We rent farm machines to growers and spraying contractors. We want a battery quadcopter that spreads granules, for crews who change every week and treat hired kit roughly.

1. Carry 10 kg of fertiliser, seed or bait a flight, with granules up to 5 mm.
2. Let the pilot start and stop spreading by radio. The flow must shut within one second of the command, and the pilot must be told when the load has run out.
3. Fly on the packs that we own: 12 cells, 44.4 V, 16 Ah, 15C, 224 x 163 x 90 mm, 4.7 kg. We need 12 minutes of loaded hover.
4. Pack down without tools into a van rack bay 700 x 700 mm and 650 mm high, propellers included.
5. Weigh no more than 18 kg with battery and no load, so that two people can lift it all day.
6. Fill through a funnel with a 60 mm spout, with the battery in place.
7. Propeller blades and the spreading gear are what hirers break. Our depot must be able to change either in ten minutes with hex keys.
8. Survive a hard landing of three times its weight, taken on one side.
9. Work outdoors from 10 to 50 °C, in dust, drizzle and fertiliser salts.
10. We expect 1,000 a year, at no more than 3,000 euros ex works without the battery.

The maker is a light-metal and plastics shop that also does its own assembly. It wants plain two-part moulds wherever they will do, because moving cores strain its toolroom. Final assembly is by hand, by a small team.

---

**1. Loads to design for**

The mass budget is 15.3 kg empty, battery included. My estimate from the parts is nearer 16.1 kg, so I size for 26 kg at take-off.
- Hover takes 26 × 9.81 / 4 = 64 N a rotor. I want about twice that for gusts, and size the arms for 150 N.
- A 3 g landing on one skid puts 26 × 9.81 × 3 / 2 = 383 N on each of its two legs.
- The pack holds 44.4 × 16 = 710 Wh. Using 80% of it in 12 minutes allows 2.8 kW.

**2. Large, slow propellers**

A 737 mm propeller sweeps 0.427 m². Hover then needs at least 64 N × 7.9 m/s = 0.51 kW a rotor, or 2.0 kW in all. A 559 mm propeller would shorten the arms, but needs 2.65 kW before any loss, which is nearly the whole allowance. The rotors stand 1,300 mm apart on the diagonal, which leaves 182 mm between neighbouring discs.

The motors drive directly; a gearbox would be one more thing to wear. At 75% rotor efficiency and 2,500 to 2,650 rpm, hover takes 2.4 to 2.6 N·m. A 100 rpm/V motor gives 0.095 N·m per ampere: 2.8 N·m rated at 29 A, 5 N·m peak at 52 A. That is about twice hover thrust. The lift passes through a circlip into the lower of two 6901 bearings.

**3. Getting 1,300 mm into a 700 mm bay**

With fixed arms the motors alone span 919 + 90 = 1,009 mm, so the arms must fold. Folding them down would hang the motors about 90 mm off the ground near the ends of the skids, where they get knocked. I fold them sideways instead, on vertical pins 312 mm from the centre. After 136° each outer arm lies along a side of the body. The blades, 335 mm from pivot to tip, first fold back over the 338 mm between rotor and hinge. Folded, the machine measures 632 x 580 mm and stands 546 mm high over the blade bolts.

Nothing in the joints holds a folded arm, and a loose one would swing against whoever lifts the machine. A 25 mm strap with a buckle, 2.4 m long, comes with each machine and goes round all four arms, about 2.0 m; it isn't in the model yet. It stays in the van during flight, because a loose end could reach a rotor.

**4. Locking the arms by hand**

At 150 N the split carries 150 × 0.338 = 51 N·m. A cam latch is quicker, but needs adjusting as it wears. I use a ribbed sleeve that screws onto an M44 x 2 thread and pulls the end faces together. The moment puts 51 / 0.04 = 1.3 kN on one side of it. The 4 mm hinge pin only guides the fold. A greased O-ring drags on the last turns, against shaking loose.

A half-closed sleeve could drop the aircraft. The sleeve's inner end therefore presses the plunger of a sealed switch on the side of the joint. The switch closes only over the last 0.2 mm, a tenth of a turn. The flight controller starts no rotor until all four are closed. In the air it only warns the pilot, so that a broken lead can't stop a rotor.

**5. Aluminium arms and plates, for the price**

Carbon tube and plate would save an estimated 0.8 kg, but the cost aim rules them out while the 18 kg limit still holds.
- The inner arm is an octagonal 6061 tube, 35 mm across flats with a 1.6 mm wall. At the outer clamp it sees 150 × 0.503 = 75 N·m, or 51 MPa. Its flats stop it turning in the clamps.
- The outer arm is round, 35 x 32 mm. Locating screws at both ends set the rotor upright.
- Two 2.5 mm plates of 7075, 56 mm apart between their mid-planes, tie the eight arm clamps into a box.

**6. Hopper below, battery above it, filler in front**

A battery on top of the body would add its own 90 mm to the height and nearly fill the 650 mm bay. It sits instead in a well on top of the hopper, under the body, and slides out to the rear. That covers the hopper's top, so the filler moves to a snout ahead of the body. Its neck is 71 mm clear, for the 60 mm spout.

The tank is polyethylene with 3 mm walls and hangs between the legs on four clamps. In the one-sided landing, the 17 kg of tank, spreader, load and battery puts 17 × 9.81 × 3 / 4 = 125 N on each of that side's four screws.

**7. Metering and throwing**

Granules fall through one sector-shaped orifice, 26 mm wide, which is five times the largest granule. A stirrer on the disc motor's shaft breaks arches at its inner edge. A sliding shutter would drag granules out through the housing wall; a rotary gate stays within 42 mm radius, inside the wall. Granules press on it with at most 2.1 kPa × 850 mm² = 1.8 N, which takes under 0.03 N·m to move. The servo, geared 2 to 1, gives up to 2.2 N·m, so the rest is there for jams. At 150°/s it shuts 90° in 0.6 s.

The disc turns at 1,260 rpm. Even 10 kg a minute needs only 0.167 kg/s × 132 rad/s × (0.089 m)² = 0.17 N·m, against 0.3 rated. An infrared sensor reports an empty hopper. Granules left lying on the housing's flat floor, at a slope of 35°, are 34 × sin 41° × tan 35° = 16 mm deep where it stands, and would hide it. It therefore sits on a 16 mm boss, with its tip 24 mm above the floor. The radio on board is a two-way one and passes the report to the pilot's handset; with one that only receives, the tail lamp would have to tell the pilot.

**8. Legs**

The legs are 18 x 1 mm tubes of 7075, splayed 21°. In the one-sided landing each sees 383 × 0.147 = 56 N·m below its socket, or 262 MPa, about half of yield.

**9. Power and leads**

Full throttle draws about 210 A, against 240 A from the pack and 250 A for the anti-spark plug on a rear leg. Each motor has its own XT60 plug, rated 60 A. Two power wires and a signal lead run inside each arm, lying in waves in the inner arm so that the fold can take up slack. The sleeve switch's thin lead enters the inner arm by a hole closed with sealant, and shares the signal lead's plug. The controller sits in a closed pod under its motor.

**Making it at 1,000 a year**
- Shells, blades, tees and most spreader parts: injection moulded. They are shaped for two-part tools; the lower shell alone needs a side pin, for the USB hole.
- Motor mounts, leg sockets and spreader collar: die-cast, then drilled.
- Plates and drive lid: laser cut, with no tool to pay for.
- Fold joints, sleeves and motor parts: turned and milled, because their fits matter.
- Tank: rotationally moulded, a cheap tool for a large hollow part. That process can't hold a thread or a flange accurately, so both necks are moulded apart and welded on.
- Arms, legs and skids: sawn tube; arms and legs are then drilled in jigs.

**Assembly**
1. Varnish the boards, with their sockets masked. Build the motors, then the pods, then the complete arms with their leads drawn through. Set each sleeve switch with a gauge while its adhesive hardens.
2. Build up the bottom plate with saddles, lower shell, leg sockets and electronics.
3. Lay in the arms, plug them in, clamp them, and close with top plate and canopy.
4. Add legs and skids, then the tank with its tray, then the spreader.
5. Fit propellers and battery last.

**Service**
- Blades: two strap screws and two pivot bolts free both.
- Spreader: two M4 screws and one plug.
- Arm: canopy and top plate must come off, so this is a bench job.

**Check against the brief**
1. 10 kg load: thrust is about twice hover, to be tested on a stand. The hopper holds an estimated 10 to 11 litres. 10 kg of fertiliser at about 1 kg/l takes 10 litres, so even that isn't shown until the volume is worked out, and the machine must be rocked to fill the rear; missed for urea, seed and bait that are lighter. The hopper must be deeper, on longer legs that bend more: at 0.75 kg/l, as for wheat, 10 kg takes 13.3 litres. Grass seed is lighter still and would stay a miss: does the buyer spread it?
2. Shut-off: 0.6 s by servo speed, to be tested under load. Empty signal on the pilot's handset: to be tested.
3. Our packs: met in size, with 225 mm between the tray's stops, 184 mm of tray and 109 mm up to the antennas. The socket takes a QS12 plug: do the packs have it? 12 minutes: probably missed if 20% of the charge is kept back. The budget of 2.7 kW covers the shafts alone; with about 10% lost in motors and controllers it is 3.0 kW, or 11.4 minutes. To be tested. At today's weight 12 minutes takes 3.0 × 0.2 = 0.6 kWh, 85% of the charge. If hopper, legs and plate add 1 kg, hover takes 3.0 × (27 / 26)^1.5 = 3.2 kW, and 12 minutes 90%. The thinner air at 50 °C takes 5% more power, so 95%: may crews use that, or are 10.1 minutes enough for the buyer?
4. Rack bay: met, 632 x 580 x 546 mm. The longer legs add about 40 mm of the 104 mm left in height, for 3.3 litres more over some 0.085 m² of hopper.
5. 18 kg: budget 15.3 kg, estimate 16.1 kg, to be weighed. Hopper, legs and plate may add 1.9 kg at most.
6. Funnel: the spout fits, with 71 mm clear. The body's nose comes within about 50 mm of the filler's axis, so a wide funnel needs a long spout; to be tried.
7. Ten-minute changes: to be timed.
8. Hard landing: counted as missed until the leg sockets have a stiffer seat, then to be drop tested. The legs hold by calculation, at 262 MPa against a yield of about 500. What the polyethylene wall bears round the tank screws' nuts, at 125 N each, must still be calculated. The weak place is the leg sockets' seat: up to 383 × 0.161 / 0.03 = 2 kN on the inner M4 screw, which may bend the 2.5 mm bottom plate. The plate must be thicker, and so heavier; how thick has to be worked out with the longer legs.
9. Weather: to be tested. Bearings and sleeve switches are sealed and the boards are varnished, but the motors draw outside air through their windings, so the stators need a coat against salt. Outside screws of blackened steel, as on the leg clamps, must become stainless, and the heat in the closed pods at 50 °C has to be worked out.
10. Price: not costed; parts, tools and assembly hours must be added up against the 3,000 euros before release. Aluminium in place of carbon, and plain moulds, serve it.

Weak spots still open:
- Full take-off mass is 25.3 to 26 kg, above the 25 kg line that many aviation rules draw. Where that applies, the load must be cut below the 10 kg asked for: which rules does the buyer fly under?
- The rotor supply has no fuse, because a blown one would drop the aircraft. Whether the packs' own protection cuts a short is a question for the buyer.
- The snout's floor slopes only 31°, so the last granules may hang there. It must become steeper with the deeper hopper.
- A jammed plunger would read as a closed sleeve, so crews must still check all four before flight. For that the joint needs a red ring that only a closed sleeve hides, not drawn so far.
- The folded blades stand 26 mm outside the skids and 45 mm past their ends, where they can be knocked. They need padded covers, for which the bay leaves 34 mm a side.

The model that follows has neither the deeper hopper on longer legs nor the thicker bottom plate. They have to be worked out together, and they hold up its release.

design.py (build123d, millimetres) builds the pieces and their assembly, and ends with product, the parts list, where each made piece names the folder of its shop programs. Its other words: bodies: what moves as one, the first standing still; joins: how the copies of a body hold; joints: a tree, each at 0 in the pose drawn; stops: copies that meet at the end of a range; couples: gears, screws, belts and cables; cables: drawn only; order: each copy with the way it comes from, and how far; show: about six seconds of the product at work; carries: the load of its use; yearly: how many are made in a year; spec: the ratings, loads, sizes and flows of such a product; drives: what moves each axis; tools: tool points with their payload; balances: it walks, flies, swims or balances; tolerances: datums, sizes and fits that matter, by piece. Part 1 of 4:

FILE: design.py
import functools
import math

from build123d import *


# Airframe. The nose points to -y.
WHEELBASE = 1300
ARM_Z = 473  # arm axes and the seam of the shells, above the floor
ARM_ANGLES = (45, 135, 225, 315)
ROTOR_R = WHEELBASE / 2
DRAFT, LEAD_IN = 1.5, 0.5
SQUEEZE = 0.5  # of rubber collars and plugs, a side
PITCHES = {3: 0.5, 4: 0.7, 5: 0.8}  # ISO metric coarse
CLEAR = {3: 3.4, 4: 4.5}
CLOSE_3 = 3.2  # close clearance for M3 and 2.9 screws
PILOT = 2.3  # for 2.9 thread-forming screws

# Shells; heights from the seam
SHELL_WALL = 2.5
SHELL_BOTTOM = -37.5
SHELL_DRAFT = 2
SHELL_EDGE = 4
RIM_BLEND = [(-2, -5.4), (6, 5.6), (6.5, 14), (-2, 14)]  # inward and up from the rim
PLAN_CORNER = 8
NOSE_Y, NOSE_BULGE = -177, (34, -170)
FACE_INNER, FACE_OUTER = (67, 157), (140, 84)  # ends of the face that an arm leaves by
WAIST_X = 121
TAIL_X, TAIL_Y = 26, 172
# y, crown, ridge x, z, shoulder x, z, step under the shoulder, ledge at LEDGE_X, fullness of the middle panel
ROOF = [(-192, 12, 68, 9, 166, 2, 2, -2, -0.3), (-144, 40, 65, 32, 154, 18, 2, 14, -0.3), (-96, 57, 61, 49, 141, 27, 2, 22, -0.25),
        (-48, 65, 58, 59, 127, 29, 3, 22, -0.1), (0, 68, 56, 63, 113, 30, 8, 16, 0.2), (48, 66, 54, 61, 100, 37, 9, 20, 0.25),
        (96, 58, 52, 54, 90, 39, 6, 26, 0.25), (144, 41, 50, 38, 80, 30, 2, 20, 0.25), (192, 13, 48, 11, 72, 6, 2, 0, 0.25)]
LEDGE_X, STEP_RUN, FLANK_HOLLOW = 180, 5, 2
CREASE_RUN, CREASE_H, KEEL_FADE = 3, 2.4, 70
LIP_H, LIP_T, LIP_PLAY = 3, 1.1, 0.15
TOWERS = [(x, y) for y in (-150, 150) for x in (-28, 28)]
TOWER_TOP, TOWER_D, TOWER_BORE = 13, 10.5, 6.8
CANOPY_BOSS_D, INSERT_D, INSERT_L = 8, 4, 5
COLLAR_D, COLLAR_SEAT, COLLAR_T, COLLAR_L = 50, 44, 3, 6
FACE_R = sum(FACE_INNER) / math.sqrt(2)
LAMP_R, LAMP_WALL, LAMP_DEPTH = 14, 1.6, 9  # hexagonal tail lamp
USB_Z, USB_D, USB_HOLE, USB_L = -23, 12, 12.3, 14
USB_RIM_D, USB_RIM_H, USB_GROOVE_D, USB_GROOVE = 14, 4.5, 12.8, (1, 3)  # the cover's bead snaps into this groove
COVER_D, COVER_T, COVER_EYE = 18, 1.6, 11.5

# Plate frame
PLATE_T = 2.5
PLATE_Z = SHELL_BOTTOM + SHELL_WALL
DECK_Z = PLATE_Z + PLATE_T
PLATE_INSET, BOTTOM_OPENING_R = 6, 38
ARM_WINDOW, SIDE_WINDOW, SIDE_WINDOW_X, END_WINDOW, END_WINDOW_Y = (32, 26), (26, 46), 64, (56, 26), 94  # lightening
TOP_Z = 21
TOP_OPENING_R, TOP_REACH, TOP_HALF, TOP_WAIST = 64, 149, 30, (92, 124)
CLAMP_RS = (90, 143)
CLAMP_T, CLAMP_W, CLAMP_SCREW_Y, CLAMP_GAP, CLAMP_TAP = 8, 58, 24.5, 0.4, 9
CLAMP_EAR_Z, CLAMP_CROWN_W, TOP_SCREW_Y, TOP_TAP = 9, 42, 16, 6.5
STANDOFFS = [(x, y) for y in (-50, 50) for x in (-16, 16)]
STANDOFF_H = 10
BOARD_T = 1.6
PDB_Z = DECK_Z + STANDOFF_H
PDB_X, PDB_Y, PDB_CHAMFER = 58, 62, 34  # it lifts out between the arms, through the top plate
PDB_T = 2
XT60_R, XT60_PITCH = 46, 7.2
BUS_VOLTS = 44.4
MAIN_PADS = [(-47, -9), (-47, 9)]
MODULE_SOCKET, SPREADER_SOCKET, SIGNAL_SOCKET = (0, -54), (51, 0), (38, 2)
PH_H, GH_H = 6.5, 4.5  # JST PH and GH headers
MAIN_LEAD_D, MAIN_PAD_D = 8.5, 5.6  # 6 AWG silicone wire
PORTS = [(-97, 0), (100, 0)]  # main lead, spreader socket
PORT_D, PORT_BORE, PORT_RIM = 22, 18, 26
ANTENNAS = [(14, 136), (100, -28)]  # under the floor, clear of the plates' shadow
ANTENNA_D, ANTENNA_L, ANTENNA_THREAD, ANTENNA_STUD = 9, 26, 6, 8
M12_THREAD, M12_TAIL, M12_FACE, M12_REACH, M12_PLUG_L = 16, 19, 4, 8.5, 55  # circular connector M12, IEC 61076-2-101
MODULE_Y, RECEIVER_Y, GNSS_Y = -98, 98, -94

# Arms; x from the body's centre
TUBE_D, TUBE_BORE, OUTER_L = 35, 32, 230
INNER_L, INNER_WALL, INNER_CORNER = 216, 1.6, 5
HINGE_R, HINGE_OFFSET, FOLD = 312, 14, 136
# Fold joint; x from the split
SOCKET_END, SOCKET_DEPTH, SOCKET_D, SOCKET_BAND, SOCKET_PLAY = -63, 29, 42, 18, 0.3
NOSE_D, NOSE_L = 41, 17
LOCK_THREAD, LOCK_PITCH, LOCK_FROM, LOCK_TO = 44, 2, -31, -20
STUB_END, SPIGOT_L, SPIGOT_D = 48, 35, 31.9
KNUCKLE_R, KNUCKLE_BLEND, KNUCKLE_ROOM, TONGUE_T, TONGUE_PLAY = 4.5, 5.2, 8.5, 12, 0.1
PIN_D, PIN_L, PIN_PRESS, PIN_PLAY = 4, 24, 0.02, 0.05
CABLE_BORE, LIGHT_BORE, LIGHT_WALL, BORE_TAPER = 18, 24, 11, 5
MOUTH_D, MOUTH_L, BRAID_D, BRAID_XS = 20, 3, 10.5, (-45, -16, 16, 45)  # the bores flare at the split, where the leads run in a braided sleeve
SLACK_R, SLACK_STEP, SLACK_Z = 60, 44, 12  # the leads lie in waves in the inner arm, which give the 30 mm that the fold takes
O_RING_X, O_RING_BORE, O_RING_CORD, O_RING_GROOVE = 24, 32, 2, 2.7  # greased; drags on the last turns of the lock sleeve against shaking loose
INNER_SET_X, OUTER_SET_X, SET_HOLE = -54, 68, 4.2
SLEEVE_D, SLEEVE_END, SLEEVE_TAIL_D, SLEEVE_RING_D, SLEEVE_RING_X = 49, 19, 40, 41.5, 36
SLEEVE_BORE, SLEEVE_TAIL_BORE, SLEEVE_RELIEF, SLEEVE_TRAVEL = 41.1, 35.5, 7, 58
FLUTES, FLUTE_D, FLUTE_DEPTH, FLUTE_L = 24, 8, 0.8, 38
SWITCH, SWITCH_PIN, SWITCH_SEAT, SWITCH_LEAD_X, SWITCH_LEAD_D = (7, 5.3, 13.3), 1.5, 20, -48, 3  # on the joint's side; the end of the closed lock sleeve presses its plunger
INNER_START = HINGE_R + SOCKET_END + SOCKET_DEPTH - INNER_L

# Motor pod; origin on the rotor axis, at the height of the arm
POD_D, POD_BOTTOM, POD_TOP, POD_WALL, POD_FLOOR, POD_EDGE = 90, -15, 5.5, 2.7, 2.2, 3
SADDLE_FROM, SADDLE_R, SADDLE_GAP, SADDLE_RIBS = -95, 20.5, 0.3, (-93, -77.5, -62)
TUBE_END = HINGE_R + STUB_END + OUTER_L - ROTOR_R
POD_SET_X, POD_SET_Z, POD_SET_BOSS_D = TUBE_END - (OUTER_SET_X - STUB_END), -23.5, 9  # a screw in a hole of the tube sets the rotor's axis upright
MOUNT_CAP_END, THROAT_R = -46, 11
GRIP_T, GRIP_SLIT, GRIP_HOLES = 4, 0.8, [(-3.8, -4.6, 4.2), (3.8, -4.6, 4.2), (0, 1.2, 2.4)]  # slit rubber plug in the throat; across, up and diameter of each lead
MOUNT_SCREWS = [(x, y) for x in (-85, -70) for y in (-23, 23)]
MOUNT_LUG_H, MOUNT_LUG_R, MOUNT_GATE = 7, 4.2, (9, 2.4)
BASE_SCREW_R, BASE_SEAT_Z, BASE_BOSS_D = 38, -11, 9.5
ESC_Z, ESC_D, ESC_SCREW_R, ESC_ANGLES = -10.8, 80, 33, (90, 270)
PAD_SIZE, PAD_X = (20, 40, 2.5), 13  # thermal pad, pressed to 2
ESC_POWER_PADS, ESC_SOCKET = [(-30, -4.5), (-30, 4.5)], (-17.5, 3.5)
LENS_R, LENS_ARC, LENS_W, LENS_H, LENS_SPIGOT = 36.5, 44, 11, 4, 7
# Inside the motor
BASE_TOP, BASE_PILOT_D, BASE_PILOT_Z, BASE_RECESS_D = 10, 84, 4, 68
STATOR_D, STATOR_BORE, STACK_Z, STACK_H, SLOTS, MAGNETS = 81, 34, 15, 20, 36, 40
TOWER_FOOT_D, PHASE_HOLE_D, PHASE_HOLE_R, PHASE_HOLE_ANGLE, PHASE_WAY_R = 40, 11, 26.5, 250, 2.4
PHASE_LEAD_D, PHASE_PAD_D = 3.6, 3  # 2.5 mm2 silicone wire
PHASE_PADS = [(27, y) for y in (-12, 0, 12)]
PHASE_LOOPS, LOOP_Z = [((4, -4), (-6, -13.5)), ((2, 1), (-10, -11.5)), ((-1, 6), (-14, -13))], -4.5  # the slack lets the motor lift off the pod
BULLET_D, BULLET_SOCKET_D, BULLET_H, BULLET_HEAD = 4, 5.5, 9, 4.6  # 4 mm gold bullet connectors
SHAFT_D, BEARING_D, BEARING_W, BEARING_RING, BEARING_LAND, BALL_D = 12, 24, 6, 15.8, 21.5, 3.5  # 6901
BEARING_SEAT_D, JOURNAL_D = BEARING_D - 0.01, SHAFT_D - 0.01  # M7 and g5: the shaft slides in, and the upper inner ring floats
WAVE_D, WAVE_T, WAVE_FREE, WAVE_FITTED, WAVES = 15.4, 0.25, 1, 0.6, 3  # preloads the bearings with 30 N; the lift goes through circlip and lower bearing
BEARING_ZS = (7.5, STACK_Z + STACK_H - WAVE_FITTED - BEARING_W)
SHAFT_END, SHAFT_HEAD_D, SHAFT_HEAD_H, SHAFT_PRESS = 4.5, 16, 3, 0.04
CLIP_GROOVE_D, CLIP_GROOVE_W = 11.5, 1.1  # DIN 471
RING_Z, RING_TOP, RING_BORE, AIR_GAP = 12, 37.5, 86.6, 0.5
BELL_TOP, BELL_RIM_Z, BELL_FLAT_D, BELL_UNDER, BELL_HUB_D, BELL_HUB_Z, BELL_SPIGOT = 42, 41.2, 44, 38, 33, 35.5, 2
BELL_RECESS_D = 83
FAN_SLOTS, FAN_W, FAN_TOP, FAN_EYE_D = 15, 12, 39.5, 65  # the cap is a radial fan: air comes in under the magnet ring, rises through the stator and leaves at the rim

# Propeller, 29 x 11 inch
PROP_D = 737
PIVOT_R, PIVOT_D, PIVOT_L, PIVOT_THREAD, PIVOT_PLAY = 33, 6, 16, 9.5, 0.02  # shoulder screw ISO 7379, tightened to 1.5 N m
HUB_T, HUB_W, HUB_D, HUB_SCREW_R, POST_X, POST_D, POST_TAP = 14, 18, 34, 12, 16, 9, 7
HUB_WINDOW_X, HUB_WINDOW_D = 23, 8
WASHER_T, WASHER_D, ROOT_T, ROOT_R, STRAP_T = 0.5, 18, 6, 12, 4
SPRING_D, SPRING_BORE, SPRING_T, SPRING_FREE, SPRING_FITTED = 12.5, 6.2, 0.35, 0.8, 0.55  # two disc springs DIN 2093 C in series on a steel shim
BLADE_Z = BELL_TOP + HUB_T + WASHER_T + ROOT_T / 2
SPRING_Z = BLADE_Z + ROOT_T / 2 + 2 * WASHER_T + SPRING_FITTED  # between the two
STRAP_Z = SPRING_Z + SPRING_FITTED
SHOULDER_Z = STRAP_Z + STRAP_T - PIVOT_L  # the shoulder is held in hub and strap, so the thread takes no bending
# Span from the pivot, leading edge y, chord in plan, leading edge z, fall to the trailing edge, thickness, how far the section is filled out to an oval.
# The neck is solid, and the blade's mass lies a little above its root, so that the centrifugal pull takes off much of the lift's moment.
# Root and neck are only as deep as can be moulded without voids, and wider for it
BLADE = [(0, 11, 22, 0.1, 0, 5.5, 1), (10, 13.5, 28, 0.2, 0.5, 5.8, 1), (20, 14.5, 35, 1.4, 2.5, 5.9, 1), (31, 15.5, 45, 3.6, 9, 5.8, 0.7), (44, 16, 55, 4.5, 16, 5.4, 0.1),
         (60, 17, 60, 5.2, 19, 4.8, 0), (85, 17, 60, 5.7, 18, 4.4, 0), (120, 16, 57, 6, 15, 4.1, 0), (165, 15, 52, 6, 11.7, 3.7, 0),
         (220, 13, 44, 6, 7.7, 3.3, 0), (280, 11, 35, 6, 5, 2.7, 0), (PROP_D / 2 - PIVOT_R, 9, 26, 6, 3.2, 2, 0)]
AEROFOIL = [(0, 0, 0), (0.04, 0.45, 0.5), (0.13, 0.8, 0.83), (0.3, 1, 0.98), (0.5, 0.9, 1), (0.75, 0.53, 0.92), (0.93, 0.16, 0.6), (1, 0, 0)]  # share of the chord; of the thickness in the blade, in the neck
BLADE_LAND = 0.8
CAMBER = 0.07  # of the chord; it fades out in the neck
BLADE_LEAD, BLADE_LAG = 96, 103  # it folds either way until its neck meets the hub's post

# Landing gear
SKID_X, SKID_L, FOAM_D, FOAM_BORE, FOAM_L = 272, 490, 36, 16, 153
SKID_Z = FOAM_D / 2
LEG_D, LEG_WALL, LEG_Y, LEG_SPLAY, LEG_FOOT, LEG_L = 18, 1, 62, 21, 10, 430
LEG_REACH = (ARM_Z + PLATE_Z - SKID_Z) / math.cos(math.radians(LEG_SPLAY))  # skid axis to the bottom plate
LEG_TOP_X = SKID_X - LEG_REACH * math.sin(math.radians(LEG_SPLAY))
LEG_SOCKET_D, LEG_SOCKET_L, LEG_FLANGE_T, LEG_LOBE_R, LEG_PAD, LEG_SCREW_DOWN = 24, 40, 7, 4.5, 12.5, 28
LEG_SEAT_D, SOCKET_GATE = LEG_D + 0.05, (1, 20.2)
LEG_SOCKET_HOLES = [(-17, 0), (2, 15.5), (2, -15.5)]
TEE_WALL, TEE_L, TEE_H, TEE_GAP, TEE_BOSS_D, TEE_BOSS_H = 3, 46, 42, 0.3, 6.4, 6.5
TEE_SCREWS = [(13, 34), (15, -12.6)]
PLUG_T = 2
BRACKET_L, BRACKET_WALL, BRACKET_FOOT, BRACKET_FOOT_T, BRACKET_SCREW, BRACKET_SLIT, BRACKET_LUG, BRACKET_LUG_W = 22, 2.5, 24, 4, 17, 1.6, 15.5, 11
TANK_CLAMP_AT, PLUG_CLAMP_AT = 298, 398  # along the leg from the skid
MAIN_PLUG = (17, 34, 36)  # QS12
HOLDER_T, HOLDER_WALL, HOLDER_DROP, HOLDER_LUGS, HOLDER_SLIT = 8, 3, 26, (5, 8), 1.5
HOLDER_X = HOLDER_WALL + MAIN_PLUG[0] / 2

# Tank; heights from the floor
TANK_WALL, TANK_EDGE = 3, 9
TANK_TOP, TANK_BELT, TANK_KNEE, TANK_BOTTOM, TANK_OUTLET_R = 318, 270, 236, 128, 57
TANK_FRONT, TANK_REAR = -134, 176
TANK_CORNERS = [((72, TANK_FRONT), (154, -97)), ((154, 112), (96, TANK_REAR))]
TANK_DRAFT = 3
SNOUT_Y, SNOUT_R, SNOUT_BACK, SNOUT_FOOT, SNOUT_BLEND = -203, 60, (-146, 343), (-50, 138), 3
FILLER_Y, FILLER_Z, FILLER_TILT = -201, 329, 15
WELL_X, WELL_Y, WELL_Z, WELL_EDGE = 102, -102, 296, 6
POCKET_W, POCKET_DEPTH, POCKET_Z, POCKET_EDGE, POCKET_BLEND = 52, 5, 273, 2, 4  # seats of the leg clamps
NUT_HOLE, NUT_BARREL, NUT_FLANGE_D, NUT_FLANGE_T, NUT_DEPTH = 6, 2.4, 18, 1, 9  # tank nuts M4; the wall is clamped between their flange and what is screwed on
NECK_THREAD, NECK_PITCH, NECK_BORE, NECK_H, NECK_FLANGE_D, NECK_FLANGE_T = 80, 3, 72, 18, 98, 2.5
NECK_PILOT_D, NECK_PILOT_L = 78, 8
CAP_D, CAP_H, CAP_WALL, CAP_SCALLOPS = 100, 20, 2.5, 10
CAP_RING_D, CAP_SKIRT_BORE = 85, 91.4
SEAL_D, SEAL_BORE, SEAL_T, CAP_RELIEF = 80.6, 67, 2, 5
BATTERY, BATTERY_Y = (163, 224, 90), 29
SPACER_D, SPACER_H, STOP_H, STOP_PLAY = 10, 5, 10, 0.5  # the straps pass under the tray; bushes on its screws stop the battery fore and aft
TRAY_T, TRAY_X, TRAY_FROM, TRAY_TO, TRAY_Z = 2, 92, -96, 154, WELL_Z + SPACER_H
TRAY_SCREWS = [(x, BATTERY_Y + s * (BATTERY[1] / 2 + STOP_PLAY + SPACER_D / 2)) for s in (-1, 1) for x in (-72, 72)]
BATTERY_Z = TRAY_Z + TRAY_T
STRAP_YS, STRAP_W, WEBBING_T = (5, 95), 25, 2

# Spreader; heights from the floor
OUTLET_D, OUTLET_BORE, FLANGE_D, FLANGE_T, FLANGE_TAPER, JOINT_Z = 92, 85, 101, 3, 12, 112
SPIGOT_R, SPIGOT_H, KEY_W, KEY_ANGLE = 44.2, 3, 4, 90  # the outlet's spigot centres the housing, and its notch aims the throw
BAND_D, BAND_FROM, BAND_TO, BAND_GAP, BAND_TAKE_UP = 107, 105, 126, 1.5, 0.6
BAND_LUG_X, BAND_LUG_W, BAND_LUG_Y = 58, 9, 8  # die-cast, so that it does not creep and its threads bear many refits; its screws are tightened to 0.4 N m
BAND_SLOT_X, BAND_SLOT = 19, (28, 4)  # sight slots
HOUSING_D, HOUSING_WALL, HOUSING_FOOT, ORIFICE_Z = 95, 2.5, 69, 101.3
FLOOR_TOP, WINDOW_X = ORIFICE_Z + HOUSING_WALL, (-26, 17)
ORIFICE_RS, ORIFICE_ARC, ORIFICE_ANGLE = (14, 40), 70, 300  # what falls here leaves the disc a third of a turn later, through the guard's open rear
GATE_Z, GATE_T, GATE_PIVOT_D, GATE_HUB_R, GATE_LAP, GATE_TRAVEL = 97, 4, 12, 12.5, 6, 90
MODULE, GATE_TEETH, GATE_SECTOR, PINION_TEETH, BACKLASH = 1.5, 54, 17, 27, 0.4
PINION_Y, TEETH_ANGLE = MODULE * (GATE_TEETH + PINION_TEETH) / 2, 90 - GATE_TRAVEL / 2
SENSOR_D, SENSOR_L, SENSOR_R, SENSOR_ANGLE, SENSOR_RISE = 8, 29.5, 34, 224, 16  # on a boss, above the granules left lying on the floor
STEM_D, STEM_PLAY, STEM_HEAD_D, STEM_TOP, STEM_TAP, STIR_Z, STIR_D, STIR_L = 8, 0.4, 13, 117, 10, 112.5, 3, 40  # the stirrer breaks arches over the orifice
GUARD_R, GUARD_REAR_R, GUARD_Z, GUARD_WALL, SKIRT_Z, SKIRT_ARC, CONE_R = 101, 91, 60, 2.5, 43, 110, 59
SKIRT_END = (109, 18)
SLEEVE_TOP, HOOD_R, HOOD_Z, SPOKE_ANGLES, HOUSING_SCREW_Z = 82, 26.5, 78, (15, 135, 255), 76
CHIMNEY_R, CHIMNEY_TOP, LEAD_R, LEAD_ANGLE = 5, 92, 18, 120
BAFFLE_ARC, BAFFLE_TOP = 52, GATE_Z - 0.8
BOX_X, BOX_Y, BOX_TOP, BOX_WALL, LID_T = (-40, 62), (48, 89), 92, 2.2, 2
GASKET_T, LID_Z = 2, BOX_TOP + 1.4  # soft closed-cell foam, 20 kPa; the screw bosses set the gasket's squeeze
LID_SCREWS = [(x, y) for x in (BOX_X[0] + 5, BOX_X[1] - 5) for y in (BOX_Y[0] + 5, BOX_Y[1] - 5)]
LID_PORT, GLAND_D, GLAND_H = (45, 64), 12, 21  # cable gland M12
INLET_X, INLET_W, INLET_Z, INLET_LEADS = -24, 10, 86, [(-1.3, 3), (2.2, 1.6)]  # grommet in the box's front wall; place and diameter of the motor's and the sensor's lead
DRAIN, DRAIN_D = (55, 76), 2.5
GEAR_ROOM_R, GEAR_COVER_WALL, GEAR_COVER_H = 23.5, 1.8, 8.6
SERVO_Z, SERVO_EARS, SERVO_HOLE_Y, SERVO_BOSS_D = BOX_TOP - 10, (-14.65, 34.85), 5, 13  # standard servo ears, 49.5 x 10
SPLINE_D, SPLINE_TEETH, SPLINE_TOP = 5.9, 25, 15.5
CONTROL_SIZE, CONTROL_X, CONTROL_Y, CONTROL_Z = (64, 30), 16, 83, 62
CONTROL_SOCKETS = {"lead": (26, 4), "motor": (-27, 8), "sensor": (9.5, 10.5), "servo": (26, -8.5)}
DISC_R, DISC_Z, DISC_T, VANES, VANE_T, VANE_TOP, DISC_CUP_TOP = 89, 44, 2.5, 8, 2.2, 56, 67.5
SPINNER_H, SPINNER_D, SPINNER_MOUNT_R, SPINNER_PROP_R, SPINNER_STUD = 29, 46.4, 12.5, 6, (1, 9)  # outrunner 4014, with an M5 stud on its rear shaft

UP = (Align.CENTER, Align.CENTER, Align.MIN)
DOWN = (Align.CENTER, Align.CENTER, Align.MAX)


def tan(degrees):
    return math.tan(math.radians(degrees))


def polar(radius, degrees):
    return radius * math.cos(math.radians(degrees)), radius * math.sin(math.radians(degrees))


def turned(point, degrees):
    return tuple(Vector(*point).rotate(Axis.Z, degrees))[:2]


def profile(points, plane=Plane.XZ):
    """A closed outline to revolve or extrude: (radius, z) on XZ, (x, radius) on XY."""
    return plane * Face(Wire.make_polygon(points))


def peg(at, z0, z1, d, draft=1.0):
    """A drafted round boss or core pin, d across at z0, narrowing toward z1."""
    plane = Plane((*at, z0), z_dir=(0, 0, 1 if z1 > z0 else -1))
    return Solid.make_cone(d / 2, d / 2 - abs(z1 - z0) * tan(draft), abs(z1 - z0), plane)


def bore(at, along, d, depth):
    return Solid.make_cylinder(d / 2, depth, Plane(at, z_dir=along))


def tapped(at, along, d, depth):
    """A blind thread, and its tapping hole three pitches deeper."""
    return bore(at, along, d, depth).fuse(bore(at, along, d - PITCHES[d], depth + 3 * PITCHES[d]))


def octagon(across, corner):
    with BuildSketch() as section:
        RegularPolygon(across / 2, 8, major_radius=False, rotation=22.5)
        fillet(section.vertices(), corner)
    return section.sketch


def sector(inner, outer, middle, arc, corner=0.0):
    with BuildSketch() as piece:
        Circle(outer)
        if inner:
            Circle(inner, mode=Mode.SUBTRACT)
        Polygon((0, 0), *[polar(2 * outer, middle + arc * k / 4) for k in range(-2, 3)], align=None, mode=Mode.INTERSECT)
        if corner:
            fillet([v for v in piece.vertices() if abs(abs((math.degrees(math.atan2(v.Y, v.X)) - middle + 180) % 360 - 180) - arc / 2) < 0.1], corner)
    return piece.sketch


def drafted(sketch, z0, z1, draft=DRAFT):
    """An outline of lines and arcs at z0, narrowing toward z1."""
    wire = sketch.faces()[0].outer_wire()
    return Solid.extrude_taper(Face(wire.moved(Pos(0, 0, z0))) if z1 > z0 else -Face(wire.moved(Pos(0, 0, z0))), (0, 0, z1 - z0), draft)


# ---------------------------------------------------------------- body

@functools.cache
def plan(inset=0.0):
    """The body's outline at the seam."""
    (ax, ay), (bx, by) = FACE_INNER, FACE_OUTER
    with BuildSketch() as outline:
        with BuildLine():
            for s in (1, -1):
                ThreePointArc((0, NOSE_Y), (s * NOSE_BULGE[0], NOSE_BULGE[1]), (s * ax, -ay))
                Line((s * ax, -ay), (s * bx, -by))
                ThreePointArc((s * bx, -by), (s * WAIST_X, 0), (s * bx, by))
                Polyline((s * bx, by), (s * ax, ay), (s * TAIL_X, TAIL_Y))
            Line((-TAIL_X, TAIL_Y), (TAIL_X, TAIL_Y))
        make_face()
        fillet(outline.vertices().filter_by(lambda v: abs(v.X) == bx), PLAN_CORNER)
        fillet(outline.vertices().filter_by(lambda v: abs(v.Y) > ay - 1), 4 * PLAN_CORNER)
        if inset:
            offset(amount=-inset)
    face = outline.sketch.face()
    return face if face.normal_at().Z > 0 else -face


def wall(inset, z0, z1):
    """The side wall's skin, leaning in from the seam."""
    return Solid.make_loft([plan(inset + abs(z) * tan(SHELL_DRAFT)).outer_wire().moved(Pos(0, 0, z)) for z in (z0, z1)], ruled=True)


@functools.cache
def roof(sunk):
    """All that lies under the canopy's top: middle panel, hollow flanks, shoulders and ledges."""
    sections = []
    for y, crown, ridge_x, ridge_z, shoulder_x, shoulder_z, step, ledge, full in ROOF:
        edges, shoulder_x, keel = [], shoulder_x - 0.4 * sunk, CREASE_H * min(max(-y / KEEL_FADE, 0.02), 0.8)
        for s in (1, -1):
            at = lambda x, z: Vector(s * x, y, z - sunk)
            foot = at(ridge_x + CREASE_RUN, ridge_z - CREASE_H)
            edges += [Edge.make_line(at(0, crown + keel), at(CREASE_RUN, crown)),
                      Edge.make_three_point_arc(at(CREASE_RUN, crown), at((ridge_x + CREASE_RUN) / 2, (crown + ridge_z) / 2 + full * (crown - ridge_z)), at(ridge_x, ridge_z)),
                      Edge.make_line(at(ridge_x, ridge_z), foot),
                      Edge.make_three_point_arc(foot, (foot + at(shoulder_x, shoulder_z)) / 2 - Vector(0, 0, FLANK_HOLLOW), at(shoulder_x, shoulder_z)),
                      *Wire.make_polygon([at(shoulder_x, shoulder_z), at(shoulder_x + STEP_RUN, shoulder_z - step), at(LEDGE_X, ledge), at(LEDGE_X, SHELL_BOTTOM)], close=False).edges()]
        edges.append(Edge.make_line((-LEDGE_X, y, SHELL_BOTTOM - sunk), (LEDGE_X, y, SHELL_BOTTOM - sunk)))
        sections.append(Wire(edges))
    return Solid.make_loft(sections)


def rim_blend(inset, count=150):
    """What the blend between roof and side wall takes off the skin, or off the room under it, all round."""
    line, top, rails = plan(1).outer_wire(), roof(0.0), []
    for k in range(count):
        at, along = line.position_at(k / count), line.tangent_at(k / count)
        inward = Vector(-along.Y, along.X) * math.copysign(1, along.Y * at.X - along.X * at.Y)
        rim = max(hit.Z for hit, _ in top.find_intersection_points(Axis(at, (0, 0, 1))))
        rails.append([at + inward * (across + inset / 2) + Vector(0, 0, rim + up - inset) for across, up in RIM_BLEND])
    curves = [Edge.make_spline(list(rail), periodic=True, parameters=list(range(count + 1))) for rail in zip(*rails)]
    ring = Solid(Shell([Face.make_surface_from_curves(a, b) for a, b in zip(curves, curves[1:] + curves[:1])]))
    return ring if ring.volume > 0 else Solid(ring.wrapped.Complemented())


@functools.cache
def dome(inset):
    """The canopy's skin, or the room under it."""
    skin = (wall(inset, 0, 80) & roof(1.1 * inset)).solid()
    return skin.cut(rim_blend(inset)).solid()


def seam_openings():
    """Seats of the four arm collars and the tail lamp, half in each shell."""
    seats = [bore((*polar(FACE_R - 10, a), 0), (*polar(1, a), 0), COLLAR_SEAT, 20) for a in ARM_ANGLES]
    return seats + [Solid.extrude(profile([polar(LAMP_R + 0.15, 60 * k) for k in range(6)], Plane.XZ.offset(8 - TAIL_Y)), (0, 16, 0))]


def lip_gaps():
    """The lip stops short of each opening."""
    places = [(Rot(0, 0, a) * Pos(FACE_R, 0), COLLAR_SEAT + 2) for a in ARM_ANGLES] + [(Rot(0, 0, 90) * Pos(TAIL_Y, 0), 2 * LAMP_R + 8)]
    return [Solid.make_box(16, width, 2 * LIP_H).moved(place * Pos(-8, -width / 2)) for place, width in places]


def canopy_bosses():
    return [peg(at, 50, TOWER_TOP, CANOPY_BOSS_D + 2 * (50 - TOWER_TOP) * tan(0.7), 0.7) & roof(SHELL_WALL / 2) for at in TOWERS]


def canopy_pockets():
    """Seats of the inserts, cored on to one wall under the roof."""
    tops = [max(hit.Z for hit, _ in roof(0.0).find_intersection_points(Axis((*at, 0), (0, 0, 1)))) - SHELL_WALL - 0.5 for at in TOWERS]
    return [bore((*at, TOWER_TOP), (0, 0, 1), INSERT_D, INSERT_L + 1).fuse(peg(at, TOWER_TOP, top, 3.8, 0.7)) for at, top in zip(TOWERS, tops)]


@functools.cache
def make_canopy():
    with BuildPart() as canopy:
        add(dome(0))
        add(dome(SHELL_WALL), mode=Mode.SUBTRACT)
        add(drafted(plan(SHELL_WALL - LIP_T - LIP_PLAY), 0, LIP_H + 0.3, SHELL_DRAFT), mode=Mode.SUBTRACT)  # rebate for the lip
        add(seam_openings(), mode=Mode.SUBTRACT)
        add(canopy_bosses())
        add(canopy_pockets(), mode=Mode.SUBTRACT)
    return canopy.part


CLAMP_HOLES = [turned((r, s * CLAMP_SCREW_Y), a) for a in ARM_ANGLES for r in CLAMP_RS for s in (-1, 1)]
TOP_HOLES = [turned((r, s * TOP_SCREW_Y), a) for a in ARM_ANGLES for r in CLAMP_RS for s in (-1, 1)]
LEGS = [(sx, sy) for sx in (1, -1) for sy in (-1, 1)]
SOCKET_HOLES = [(sx * (LEG_TOP_X + x), sy * LEG_Y + sx * y) for sx, sy in LEGS for x, y in LEG_SOCKET_HOLES]


def leg_flange(grow=0.0):
    with BuildSketch() as flange:
        Circle(LEG_SOCKET_D / 2 + 1.5 + grow)
        for x, y in LEG_SOCKET_HOLES:
            SlotCenterPoint((x / 2, y / 2), (x, y), 2 * (LEG_LOBE_R + grow))
        fillet(flange.vertices().filter_by(lambda v: abs(math.hypot(v.X, v.Y) - LEG_SOCKET_D / 2 - 1.5 - grow) < 0.01 and v.X < LEG_SOCKET_D / 2), 2)
    return flange.sketch


def floor_openings():
    """Room in the shell's floor for leg sockets, screw heads, antennas and grommets; the bottom plate closes them."""
    with BuildSketch() as openings:
        with Locations([Location((sx * LEG_TOP_X, sy * LEG_Y), 90 - 90 * sx) for sx, sy in LEGS]):
            add(leg_flange(1.6))
        with Locations(CLAMP_HOLES):
            Circle(4)
        with Locations(PORTS):
            Circle(PORT_RIM / 2 + 1)
        with Locations(ANTENNAS):
            Circle(ANTENNA_D / 2 + 1)
        with Locations(STANDOFFS):
            Circle(CLEAR[3] / 2)
    return openings.sketch


def tub(inset):
    with BuildPart() as skin:
        add(wall(inset, SHELL_BOTTOM + inset, 0))
        fillet(skin.edges().group_by(Axis.Z)[0], SHELL_EDGE - inset)
    return skin.part


@functools.cache
def make_lower_shell():
    with BuildPart() as shell:
        add(tub(0))
        add(drafted(plan(SHELL_WALL - LIP_T), 0, LIP_H, SHELL_DRAFT))
        add(tub(SHELL_WALL), mode=Mode.SUBTRACT)
        extrude(plan(SHELL_WALL), LIP_H, mode=Mode.SUBTRACT)
        add(seam_openings(), mode=Mode.SUBTRACT)
        add(lip_gaps(), mode=Mode.SUBTRACT)
        rise = TOWER_TOP - SHELL_BOTTOM
        add([peg(at, PLATE_Z, TOWER_TOP, TOWER_D + 2 * rise * tan(1)) for at in TOWERS])
        add([peg(at, SHELL_BOTTOM, TOWER_TOP - SHELL_WALL, TOWER_BORE + 2 * rise * tan(1)) for at in TOWERS], mode=Mode.SUBTRACT)
        add([bore((*at, TOWER_TOP), (0, 0, -1), CLEAR[3], SHELL_WALL) for at in TOWERS], mode=Mode.SUBTRACT)
        extrude(floor_openings().moved(Pos(0, 0, SHELL_BOTTOM)), SHELL_WALL + 0.5, dir=(0, 0, 1), mode=Mode.SUBTRACT)
        add(bore((0, TAIL_Y + 1, USB_Z), (0, -1, 0), USB_HOLE, 7), mode=Mode.SUBTRACT)
    return shell.part


def make_bottom_plate():
    with BuildPart() as plate:
        with BuildSketch():
            add(plan(PLATE_INSET))
            with Locations(TOWERS):
                Circle(TOWER_D / 2 + 2.5, mode=Mode.SUBTRACT)
            add(octagon(2 * BOTTOM_OPENING_R, 5), mode=Mode.SUBTRACT)
            for at, d in zip(PORTS, (PORT_D, M12_THREAD + 0.4)):
                with Locations(at):
                    Circle(d / 2, mode=Mode.SUBTRACT)
            with Locations(CLAMP_HOLES + STANDOFFS):
                Circle(CLEAR[3] / 2, mode=Mode.SUBTRACT)
            with Locations(SOCKET_HOLES):
                Circle(CLEAR[4] / 2, mode=Mode.SUBTRACT)
            with Locations(ANTENNAS):
                Circle(ANTENNA_THREAD / 2 + 0.2, mode=Mode.SUBTRACT)
            with PolarLocations(sum(CLAMP_RS) / 2, 4, ARM_ANGLES[0]):
                RectangleRounded(*ARM_WINDOW, 6, mode=Mode.SUBTRACT)
            with PolarLocations(SIDE_WINDOW_X, 2):
                RectangleRounded(*SIDE_WINDOW, 6, mode=Mode.SUBTRACT)
        extrude(amount=PLATE_T)
    return plate.part


def make_top_plate():
    wx, wy = TOP_WAIST
    corners = []
    for a, waist in zip(ARM_ANGLES, (wy, wx, wy, wx)):
        corners += [turned((TOP_REACH, -TOP_HALF), a), turned((TOP_REACH, TOP_HALF), a), turned((waist, -40), a + 45), turned((waist, 40), a + 45)]
    with BuildPart() as plate:
        with BuildSketch() as outline:
            Polygon(*corners, align=None)
            RegularPolygon(TOP_OPENING_R, 8, major_radius=False, rotation=22.5, mode=Mode.SUBTRACT)
            fillet(outline.vertices(), 5)
            with Locations(TOP_HOLES):
                Circle(CLEAR[3] / 2, mode=Mode.SUBTRACT)
            with PolarLocations(sum(CLAMP_RS) / 2, 4, ARM_ANGLES[0]):
                RectangleRounded(*ARM_WINDOW, 6, mode=Mode.SUBTRACT)
            with Locations((0, END_WINDOW_Y)):
                RectangleRounded(*END_WINDOW, 6, mode=Mode.SUBTRACT)
        extrude(amount=PLATE_T)
    return plate.part


def saddle_outline():
    """Lies flat: y is up in the product, the arm runs along z."""
    with BuildSketch() as outline:
        with Locations((0, (DECK_Z - CLAMP_GAP) / 2)):
            Rectangle(CLAMP_W, -DECK_Z - CLAMP_GAP)
        add(octagon(TUBE_D, INNER_CORNER), mode=Mode.SUBTRACT)
        with Locations((0, DECK_Z)):
            RectangleRounded(CLAMP_W - 22, 16, 4, mode=Mode.SUBTRACT)  # arch for wires
    return outline.sketch


def make_clamp_saddle():
    with BuildPart() as saddle:
        extrude(saddle_outline(), CLAMP_T)
        for s in (-1, 1):
            add(tapped((s * CLAMP_SCREW_Y, -CLAMP_GAP, CLAMP_T / 2), (0, -1, 0), 3, CLAMP_TAP), mode=Mode.SUBTRACT)
            add(tapped((s * CLAMP_SCREW_Y, DECK_Z, CLAMP_T / 2), (0, 1, 0), 3, CLAMP_TAP), mode=Mode.SUBTRACT)
    return saddle.part


def clamp_cap_outline():
    with BuildSketch() as outline:
        with Locations((0, CLAMP_GAP)):
            Rectangle(CLAMP_W, CLAMP_EAR_Z - CLAMP_GAP, align=UP[1:])
            Rectangle(CLAMP_CROWN_W, TOP_Z - CLAMP_GAP, align=UP[1:])
        add(octagon(TUBE_D, INNER_CORNER), mode=Mode.SUBTRACT)
    return outline.sketch


def make_clamp_cap():
    with BuildPart() as cap:
        extrude(clamp_cap_outline(), CLAMP_T)
        for s in (-1, 1):
            add(bore((s * CLAMP_SCREW_Y, CLAMP_EAR_Z, CLAMP_T / 2), (0, -1, 0), CLEAR[3], CLAMP_EAR_Z), mode=Mode.SUBTRACT)
            add(tapped((s * TOP_SCREW_Y, TOP_Z, CLAMP_T / 2), (0, -1, 0), 3, TOP_TAP), mode=Mode.SUBTRACT)
    return cap.part


def make_arm_collar():
    with BuildPart() as collar:
        Cylinder(COLLAR_D / 2, COLLAR_T, align=UP)
        fillet(collar.edges().group_by(Axis.Z)[-1], COLLAR_T - 1)
        Cylinder(COLLAR_SEAT / 2 + SQUEEZE, COLLAR_L, align=DOWN)
        extrude(octagon(TUBE_D - 0.2, INNER_CORNER), COLLAR_L, both=True, mode=Mode.SUBTRACT)
    return collar.part


def make_tail_lens():
    with BuildPart() as lens:
        with BuildSketch():
            RegularPolygon(LAMP_R + 2.5, 6)
        extrude(amount=LAMP_WALL)
        with BuildSketch(Plane.XY.offset(LAMP_WALL)):
            RegularPolygon(LAMP_R, 6)
        extrude(amount=LAMP_DEPTH - LAMP_WALL, taper=1)
        with BuildSketch():
            RegularPolygon(LAMP_R - 1.15 * LAMP_WALL, 6)
        extrude(amount=LAMP_DEPTH - LAMP_WALL, taper=1, mode=Mode.SUBTRACT)
    return lens.part


def make_usb_cover():
    """A cap over the socket's rim; nothing enters the socket. z = 0 is the rim's face."""
    r, bead, under, mouth = USB_RIM_D / 2, USB_GROOVE_D / 2 - 0.1, USB_GROOVE[1] - USB_RIM_H, USB_GROOVE[0] - USB_RIM_H + 0.3
    with BuildPart() as cover:
        with BuildSketch():
            Circle(COVER_D / 2)
            with Locations((COVER_EYE - 2, 0)):
                RectangleRounded(9, 7, 2)  # tab for a fingernail
            with Locations((COVER_EYE, 0)):
                Circle(0.8, mode=Mode.SUBTRACT)  # eye for the tether
        extrude(amount=COVER_T)
        revolve(profile([(r, 0), (r, under), (bead, under), (bead, under - 0.7), (r + 0.2, mouth), (COVER_D / 2 - 0.1, mouth), (COVER_D / 2, 0)]), Axis.Z)
    return cover.part


def make_distribution_board():
    with BuildPart() as board:
        with BuildSketch() as outline:
            Rectangle(2 * PDB_X, 2 * PDB_Y)
            chamfer(outline.vertices(), PDB_CHAMFER)
            with Locations(STANDOFFS):
                Circle(CLOSE_3 / 2, mode=Mode.SUBTRACT)
            with Locations(MAIN_PADS):
                Circle(MAIN_PAD_D / 2, mode=Mode.SUBTRACT)  # plated, for the leads
            with Locations([turned((XT60_R, s * XT60_PITCH / 2), a) for a in ARM_ANGLES for s in (-1, 1)]):
                Circle(2.2, mode=Mode.SUBTRACT)  # plated, for the XT60 pins
        extrude(amount=PDB_T)
    return board.part


# ---------------------------------------------------------------- arms

def make_inner_arm():
    with BuildPart() as tube:
        extrude(octagon(TUBE_D, INNER_CORNER), INNER_L)
        extrude(octagon(TUBE_D - 2 * INNER_WALL, INNER_CORNER - INNER_WALL), INNER_L, mode=Mode.SUBTRACT)
        add(bore((0, TUBE_D / 2, HINGE_R + INNER_SET_X - INNER_START), (0, -1, 0), SET_HOLE, 4), mode=Mode.SUBTRACT)
        add(bore((-TUBE_D / 2, 0, HINGE_R + SWITCH_LEAD_X - INNER_START), (1, 0, 0), SWITCH_LEAD_D, 4), mode=Mode.SUBTRACT)
    return tube.part


OUTER_SET_HOLES = [(1, OUTER_SET_X - STUB_END), (-1, OUTER_L + POD_SET_X - TUBE_END)]  # side and place; the tube fits either way round


def make_outer_arm():
    with BuildPart() as tube:
        Cylinder(TUBE_D / 2, OUTER_L, align=UP)
        Cylinder(TUBE_BORE / 2, OUTER_L, align=UP, mode=Mode.SUBTRACT)
        add([bore((0, s * TUBE_D / 2, z), (0, -s, 0), SET_HOLE, 4) for s, z in OUTER_SET_HOLES], mode=Mode.SUBTRACT)
    return tube.part


def hinge_outline(side):
    """One half of the fold joint from above: end face, knuckle, and the sloping face that stops the fold."""
    far, edge = 100, LOCK_THREAD / 2 + 6
    with BuildSketch() as half:
        Polygon(*[(0, -edge), (0, HINGE_OFFSET), (side * (edge - HINGE_OFFSET) * tan(FOLD / 2), edge), (side * far, edge), (side * far, -edge)][::-side], align=None)
        with Locations((0, HINGE_OFFSET)):
            Circle(KNUCKLE_R)
        fillet(half.vertices().filter_by(lambda v: abs(math.hypot(v.X, v.Y - HINGE_OFFSET) - KNUCKLE_R) < 0.01 and (abs(v.X) < 0.01 or abs(abs(v.X) - KNUCKLE_R) > 0.01)), KNUCKLE_BLEND)
    return half.sketch


NOSE_R = NOSE_D / 2
INNER_HALF = [(SOCKET_END, SOCKET_D / 2 - 0.5), (SOCKET_END + 0.5, SOCKET_D / 2), (SOCKET_END + SOCKET_BAND - 0.5, SOCKET_D / 2), (SOCKET_END + SOCKET_BAND + 0.5, NOSE_R),
              (LOCK_FROM - 3, NOSE_R), (LOCK_FROM, LOCK_THREAD / 2), (LOCK_TO - 1.5, LOCK_THREAD / 2), (LOCK_TO, NOSE_R), (KNUCKLE_R, NOSE_R)]
OUTER_HALF = [(-KNUCKLE_R, NOSE_R), (NOSE_L - 0.5, NOSE_R), (NOSE_L, NOSE_R - 0.5), (NOSE_L, TUBE_D / 2), (STUB_END, TUBE_D / 2), (STUB_END, SPIGOT_D / 2),
              (STUB_END + SPIGOT_L - 1, SPIGOT_D / 2), (STUB_END + SPIGOT_L, SPIGOT_D / 2 - 1)]


def cable_way(side, end):
    """The bore of a joint half, from the knuckle to its far end: a flared mouth, a throat and a taper, with no square edge."""
    return [(side * x, d / 2) for x, d in ((-KNUCKLE_R, MOUTH_D), (0, MOUTH_D), (MOUTH_L, CABLE_BORE), (LIGHT_WALL, CABLE_BORE), (LIGHT_WALL + BORE_TAPER, LIGHT_BORE), (abs(end), LIGHT_BORE))]


def make_inner_joint_half():
    with BuildPart() as half:
        revolve(profile(INNER_HALF + cable_way(-1, SOCKET_END), Plane.XY), Axis.X)
        extrude(hinge_outline(-1), LOCK_THREAD, both=True, mode=Mode.INTERSECT)
        with Locations((0, LOCK_THREAD / 2, 0)):
            Box(2 * KNUCKLE_ROOM, LOCK_THREAD, TONGUE_T + 2 * TONGUE_PLAY, mode=Mode.SUBTRACT)  # fork
        extrude(Plane.YZ.offset(SOCKET_END) * octagon(TUBE_D + SOCKET_PLAY, INNER_CORNER), SOCKET_DEPTH, mode=Mode.SUBTRACT)
        add(bore((0, HINGE_OFFSET, NOSE_R), (0, 0, -1), PIN_D - PIN_PRESS, NOSE_D), mode=Mode.SUBTRACT)
        add(bore((INNER_SET_X, 0, SOCKET_D / 2), (0, 0, -1), 4, 6), mode=Mode.SUBTRACT)
        with Locations((LOCK_FROM, -SWITCH_SEAT, 0)):
            Box(SWITCH_PIN + SWITCH[0] + 0.2, 5, LOCK_THREAD / 2, align=(Align.MAX, Align.MAX, Align.CENTER), mode=Mode.SUBTRACT)  # seat of the sleeve switch
        add(bore((SWITCH_LEAD_X, -SOCKET_D / 2, 0), (0, 1, 0), SWITCH_LEAD_D, 6), mode=Mode.SUBTRACT)
    return half.part


def make_outer_joint_half():
    with BuildPart() as half:
        revolve(profile(OUTER_HALF + cable_way(1, STUB_END + SPIGOT_L)[::-1], Plane.XY), Axis.X)
        extrude(hinge_outline(1), LOCK_THREAD, both=True, mode=Mode.INTERSECT)
        with BuildSketch():
            with Locations((O_RING_X, O_RING_BORE / 2)):
                Rectangle(O_RING_GROOVE, O_RING_CORD, align=UP[1:])
        revolve(axis=Axis.X, mode=Mode.SUBTRACT)
        add([bore((0, HINGE_OFFSET, s * TONGUE_T / 2), (0, 0, s), 2 * KNUCKLE_ROOM, NOSE_R) for s in (-1, 1)], mode=Mode.SUBTRACT)  # leaves the tongue
        add(bore((0, HINGE_OFFSET, NOSE_R), (0, 0, -1), PIN_D + PIN_PLAY, NOSE_D), mode=Mode.SUBTRACT)
        add(bore((OUTER_SET_X, 0, TUBE_D / 2), (0, 0, -1), 4, 8), mode=Mode.SUBTRACT)
    return half.part


SLEEVE_OUT = [(LOCK_FROM, SLEEVE_D / 2 - 1), (LOCK_FROM + 1, SLEEVE_D / 2), (SLEEVE_END - 3, SLEEVE_D / 2), (SLEEVE_END + 3, SLEEVE_TAIL_D / 2), (SLEEVE_RING_X - 1.5, SLEEVE_TAIL_D / 2),
              (SLEEVE_RING_X, SLEEVE_RING_D / 2), (STUB_END - 1, SLEEVE_RING_D / 2), (STUB_END, SLEEVE_RING_D / 2 - 1)]
SLEEVE_IN = [(STUB_END, SLEEVE_TAIL_BORE / 2 + LEAD_IN), (STUB_END - 1.5, SLEEVE_TAIL_BORE / 2), (NOSE_L + 1.5, SLEEVE_TAIL_BORE / 2), (NOSE_L, SLEEVE_TAIL_BORE / 2 + LEAD_IN),
             (NOSE_L, SLEEVE_BORE / 2), (LOCK_TO + SLEEVE_RELIEF, SLEEVE_BORE / 2),
             (LOCK_TO + SLEEVE_RELIEF, LOCK_THREAD / 2 + 0.2), (LOCK_TO, LOCK_THREAD / 2 + 0.2), (LOCK_TO, LOCK_THREAD / 2), (LOCK_FROM, LOCK_THREAD / 2)]
FLUTE_R = SLEEVE_D / 2 - FLUTE_DEPTH + FLUTE_D / 2


def make_lock_sleeve():
    with BuildPart() as sleeve:
        revolve(profile(SLEEVE_OUT + SLEEVE_IN, Plane.XY), Axis.X)
        with BuildSketch(Plane.YZ.offset(LOCK_FROM)):
            with PolarLocations(FLUTE_R, FLUTES):
                Circle(FLUTE_D / 2)
        extrude(amount=FLUTE_L, mode=Mode.SUBTRACT)
    return sleeve.part


# ---------------------------------------------------------------- power units

BASE_HOLES = [polar(BASE_SCREW_R, 45 + 90 * k) for k in range(4)]
ESC_HOLES = [polar(ESC_SCREW_R, a) for a in ESC_ANGLES]
HUB_HOLES = [polar(HUB_SCREW_R, 45 + 90 * k) for k in range(4)]
PHASE_HOLE = polar(PHASE_HOLE_R, PHASE_HOLE_ANGLE)
PHASE_WAYS = [polar(PHASE_WAY_R, PHASE_HOLE_ANGLE + turn) for turn in (120, 240, 0)]


def lens_outline(width):
    with BuildSketch() as outline:
        SlotArc(Edge.make_circle(LENS_R, start_angle=-LENS_ARC / 2, end_angle=LENS_ARC / 2), width)
    return outline.sketch

def clamp_half(side, end):
    """Half of the ribbed tube clamp with its screw lugs, below (-1) or above (1) the split."""
    line = [(SADDLE_FROM, 0), (SADDLE_FROM, SADDLE_R)]
    for x in SADDLE_RIBS:
        line += [(x - 1.8, SADDLE_R), (x - 1, SADDLE_R + 1), (x + 1, SADDLE_R + 1), (x + 1.8, SADDLE_R)]
    with BuildPart() as half:
        revolve(profile(line + [(end, SADDLE_R), (end, 0)], Plane.XY), Axis.X)
        with BuildSketch(mode=Mode.PRIVATE) as ends:
            with Locations(((SADDLE_FROM + end) / 2, 0)):
                Rectangle(end - SADDLE_FROM, 3 * SADDLE_R)
        add(drafted(ends.sketch, side * SADDLE_GAP, side * (SADDLE_R + 2)), mode=Mode.INTERSECT)
        for x, y in MOUNT_SCREWS[::2]:
            with BuildSketch(mode=Mode.PRIVATE) as lug:
                with Locations((x, 0)):
                    SlotCenterToCenter(2 * abs(y), 2 * MOUNT_LUG_R, rotation=90)
            add(drafted(lug.sketch, side * SADDLE_GAP, side * MOUNT_LUG_H, 3))
    return half.part


def tube_seat():
    return bore((SADDLE_FROM - 1, 0, 0), (1, 0, 0), TUBE_D, TUBE_END - SADDLE_FROM + 1).fuse(
        Solid.make_cone(TUBE_D / 2 - 1.5, THROAT_R, 9, Plane((TUBE_END, 0, 0), z_dir=(1, 0, 0))), bore((TUBE_END, 0, 0), (1, 0, 0), 2 * THROAT_R, 22))


@functools.cache
def mount_casting():
    r, lean, floor = POD_D / 2, tan(2), POD_BOTTOM + POD_FLOOR
    with BuildPart() as mount:
        revolve(profile([(0, POD_BOTTOM), (r + POD_BOTTOM * lean, POD_BOTTOM), (r, -SADDLE_GAP), (r - POD_TOP * lean, POD_TOP), (0, POD_TOP)]), Axis.Z)
        fillet(mount.edges().filter_by(GeomType.CIRCLE).sort_by(Axis.Z)[0], POD_EDGE)
        with BuildPart(mode=Mode.PRIVATE) as neck:
            add(clamp_half(-1, -r + 8))
            add(Solid.extrude(profile([(TUBE_END, -SADDLE_R - 0.5), (-r + 9, -SADDLE_R - 0.5), (-r + 9, POD_BOTTOM + 1)], Plane.XZ.offset(r)), (0, POD_D, 0)), mode=Mode.SUBTRACT)
        add(neck.part)
        add(peg((POD_SET_X, 0), -TUBE_D / 2 + 1, POD_SET_Z, POD_SET_BOSS_D + 1, 4))
        with Locations((r - 0.9, 0, -SADDLE_GAP)):
            Box(2, *MOUNT_GATE, align=DOWN)  # land where the gate is trimmed
        with BuildPart(mode=Mode.PRIVATE) as room:
            add(peg((0, 0), POD_TOP, floor, 2 * (r - POD_WALL), 2))
            fillet(room.edges().filter_by(GeomType.CIRCLE).sort_by(Axis.Z)[0], 1.2)
            for x, y in BASE_HOLES:
                with BuildSketch(mode=Mode.PRIVATE) as boss:
                    SlotCenterPoint((1.1 * x, 1.1 * y), (x, y), BASE_BOSS_D + 1)
                add(drafted(boss.sketch, floor, BASE_PILOT_Z - 0.3, 2), mode=Mode.SUBTRACT)
            add([peg(at, floor, ESC_Z, 7.5, 5) for at in ESC_HOLES], mode=Mode.SUBTRACT)
        add(room.part, mode=Mode.SUBTRACT)
        add(tube_seat(), mode=Mode.SUBTRACT)
        with BuildSketch(Plane.YZ.offset(-r - 1)):
            Polygon((-THROAT_R, -SADDLE_GAP), (THROAT_R, -SADDLE_GAP), (THROAT_R + 0.5, POD_TOP), (-THROAT_R - 0.5, POD_TOP), align=None)
        extrude(amount=8, mode=Mode.SUBTRACT)  # way for the leads
        extrude(lens_outline(LENS_SPIGOT + 0.2).moved(Pos(0, 0, POD_BOTTOM)), POD_FLOOR + 1, dir=(0, 0, 1), mode=Mode.SUBTRACT)
        add([peg(at, POD_BOTTOM, BASE_SEAT_Z, 6.6, 3) for at in BASE_HOLES], mode=Mode.SUBTRACT)
    return mount.part


def make_motor_mount():
    with BuildPart() as mount:
        add(mount_casting())
        add([bore((*at, POD_TOP), (0, 0, -1), CLEAR[3], POD_TOP - BASE_SEAT_Z) for at in BASE_HOLES], mode=Mode.SUBTRACT)
        add([bore((*at, ESC_Z), (0, 0, -1), 3, ESC_Z - POD_BOTTOM) for at in ESC_HOLES], mode=Mode.SUBTRACT)
        add([bore((*at, -SADDLE_GAP), (0, 0, -1), 3, MOUNT_LUG_H - SADDLE_GAP) for at in MOUNT_SCREWS], mode=Mode.SUBTRACT)
        add(bore((POD_SET_X, 0, POD_SET_Z), (0, 0, 1), 4, -POD_SET_Z), mode=Mode.SUBTRACT)
    return mount.part


def mount_cap_casting():
    with BuildPart() as cap:
        add(clamp_half(1, MOUNT_CAP_END))
        add(tube_seat(), mode=Mode.SUBTRACT)
        add([peg(at, SADDLE_R, MOUNT_LUG_H, 7.2, 2) for at in MOUNT_SCREWS], mode=Mode.SUBTRACT)  # room for the heads
    return cap.part


def make_mount_cap():
    with BuildPart() as cap:
        add(mount_cap_casting())
        add([bore((*at, 0), (0, 0, 1), CLEAR[3], MOUNT_LUG_H) for at in MOUNT_SCREWS], mode=Mode.SUBTRACT)
    return cap.part


def make_cable_clamp():
    """Grips the leads, and shuts their way into the pod. They go in sideways through the slits, which the throat presses shut."""
    r, top = THROAT_R + SQUEEZE, POD_TOP + SQUEEZE
    with BuildPart() as clamp:
        with BuildSketch():
            with BuildLine():
                ThreePointArc((-r, 0), (0, -r), (r, 0))
                Polyline((r, 0), (r + 0.5, top), (-r - 0.5, top), (-r, 0))
            make_face()
            for x, y, d in GRIP_HOLES:
                with Locations(Location((x, y), math.degrees(math.atan2(y, x)))):
                    Circle(d / 2, mode=Mode.SUBTRACT)
                    Rectangle(r, GRIP_SLIT, align=(Align.MIN, Align.CENTER), mode=Mode.SUBTRACT)
        extrude(amount=GRIP_T, dir=(0, 0, 1))
    return clamp.part


def make_lamp_lens():
    with BuildPart() as lens:
        add(drafted(lens_outline(LENS_W), 0, -LENS_H, 5))
        fillet(lens.edges().group_by(Axis.Z)[0], 2)
        extrude(lens_outline(LENS_SPIGOT), POD_FLOOR - 0.4, dir=(0, 0, 1))
        add(drafted(lens_outline(LENS_SPIGOT - 2.4), POD_FLOOR - 0.4, 2 - LENS_H, 3), mode=Mode.SUBTRACT)
    return lens.part


def make_controller_board():
    with BuildPart() as board:
        with BuildSketch():
            Circle(ESC_D / 2)
            with Locations(BASE_HOLES):
                Circle(BASE_BOSS_D / 2 + 1.5, mode=Mode.SUBTRACT)
            with Locations(ESC_HOLES):
                Circle(CLOSE_3 / 2, mode=Mode.SUBTRACT)
            with Locations(ESC_POWER_PADS):
                Circle(1.9, mode=Mode.SUBTRACT)  # plated, for the leads
            with Locations(PHASE_PADS):
                Circle(PHASE_PAD_D / 2, mode=Mode.SUBTRACT)  # plated, for the phase sockets
        extrude(amount=BOARD_T)
    return board.part


STACK_TOP = STACK_Z + STACK_H
BASE_OUT = [(BASE_PILOT_D / 2 - 0.5, BASE_PILOT_Z), (BASE_PILOT_D / 2, BASE_PILOT_Z + 0.5), (BASE_PILOT_D / 2, POD_TOP), (POD_D / 2 - 0.2, POD_TOP), (POD_D / 2 - 0.2, BASE_TOP - 0.5), (POD_D / 2 - 0.7, BASE_TOP),
            (TOWER_FOOT_D / 2, BASE_TOP), (TOWER_FOOT_D / 2, STACK_Z), (STATOR_BORE / 2 - 0.02, STACK_Z), (STATOR_BORE / 2 - 0.02, STACK_TOP - 0.5), (STATOR_BORE / 2 - 0.52, STACK_TOP)]
SEAT_R = BEARING_SEAT_D / 2
BASE_IN = [(SEAT_R + 0.4, STACK_TOP), (SEAT_R, STACK_TOP - 0.4), (SEAT_R, BEARING_ZS[1]), (BEARING_LAND / 2, BEARING_ZS[1]), (BEARING_LAND / 2, BEARING_ZS[0] + BEARING_W),
           (SEAT_R, BEARING_ZS[0] + BEARING_W), (SEAT_R, BEARING_ZS[0] + 0.4), (SEAT_R + 0.4, BEARING_ZS[0]), (BASE_RECESS_D / 2 - 1, BEARING_ZS[0]), (BASE_RECESS_D / 2, BEARING_ZS[0] - 1), (BASE_RECESS_D / 2, BASE_PILOT_Z)]
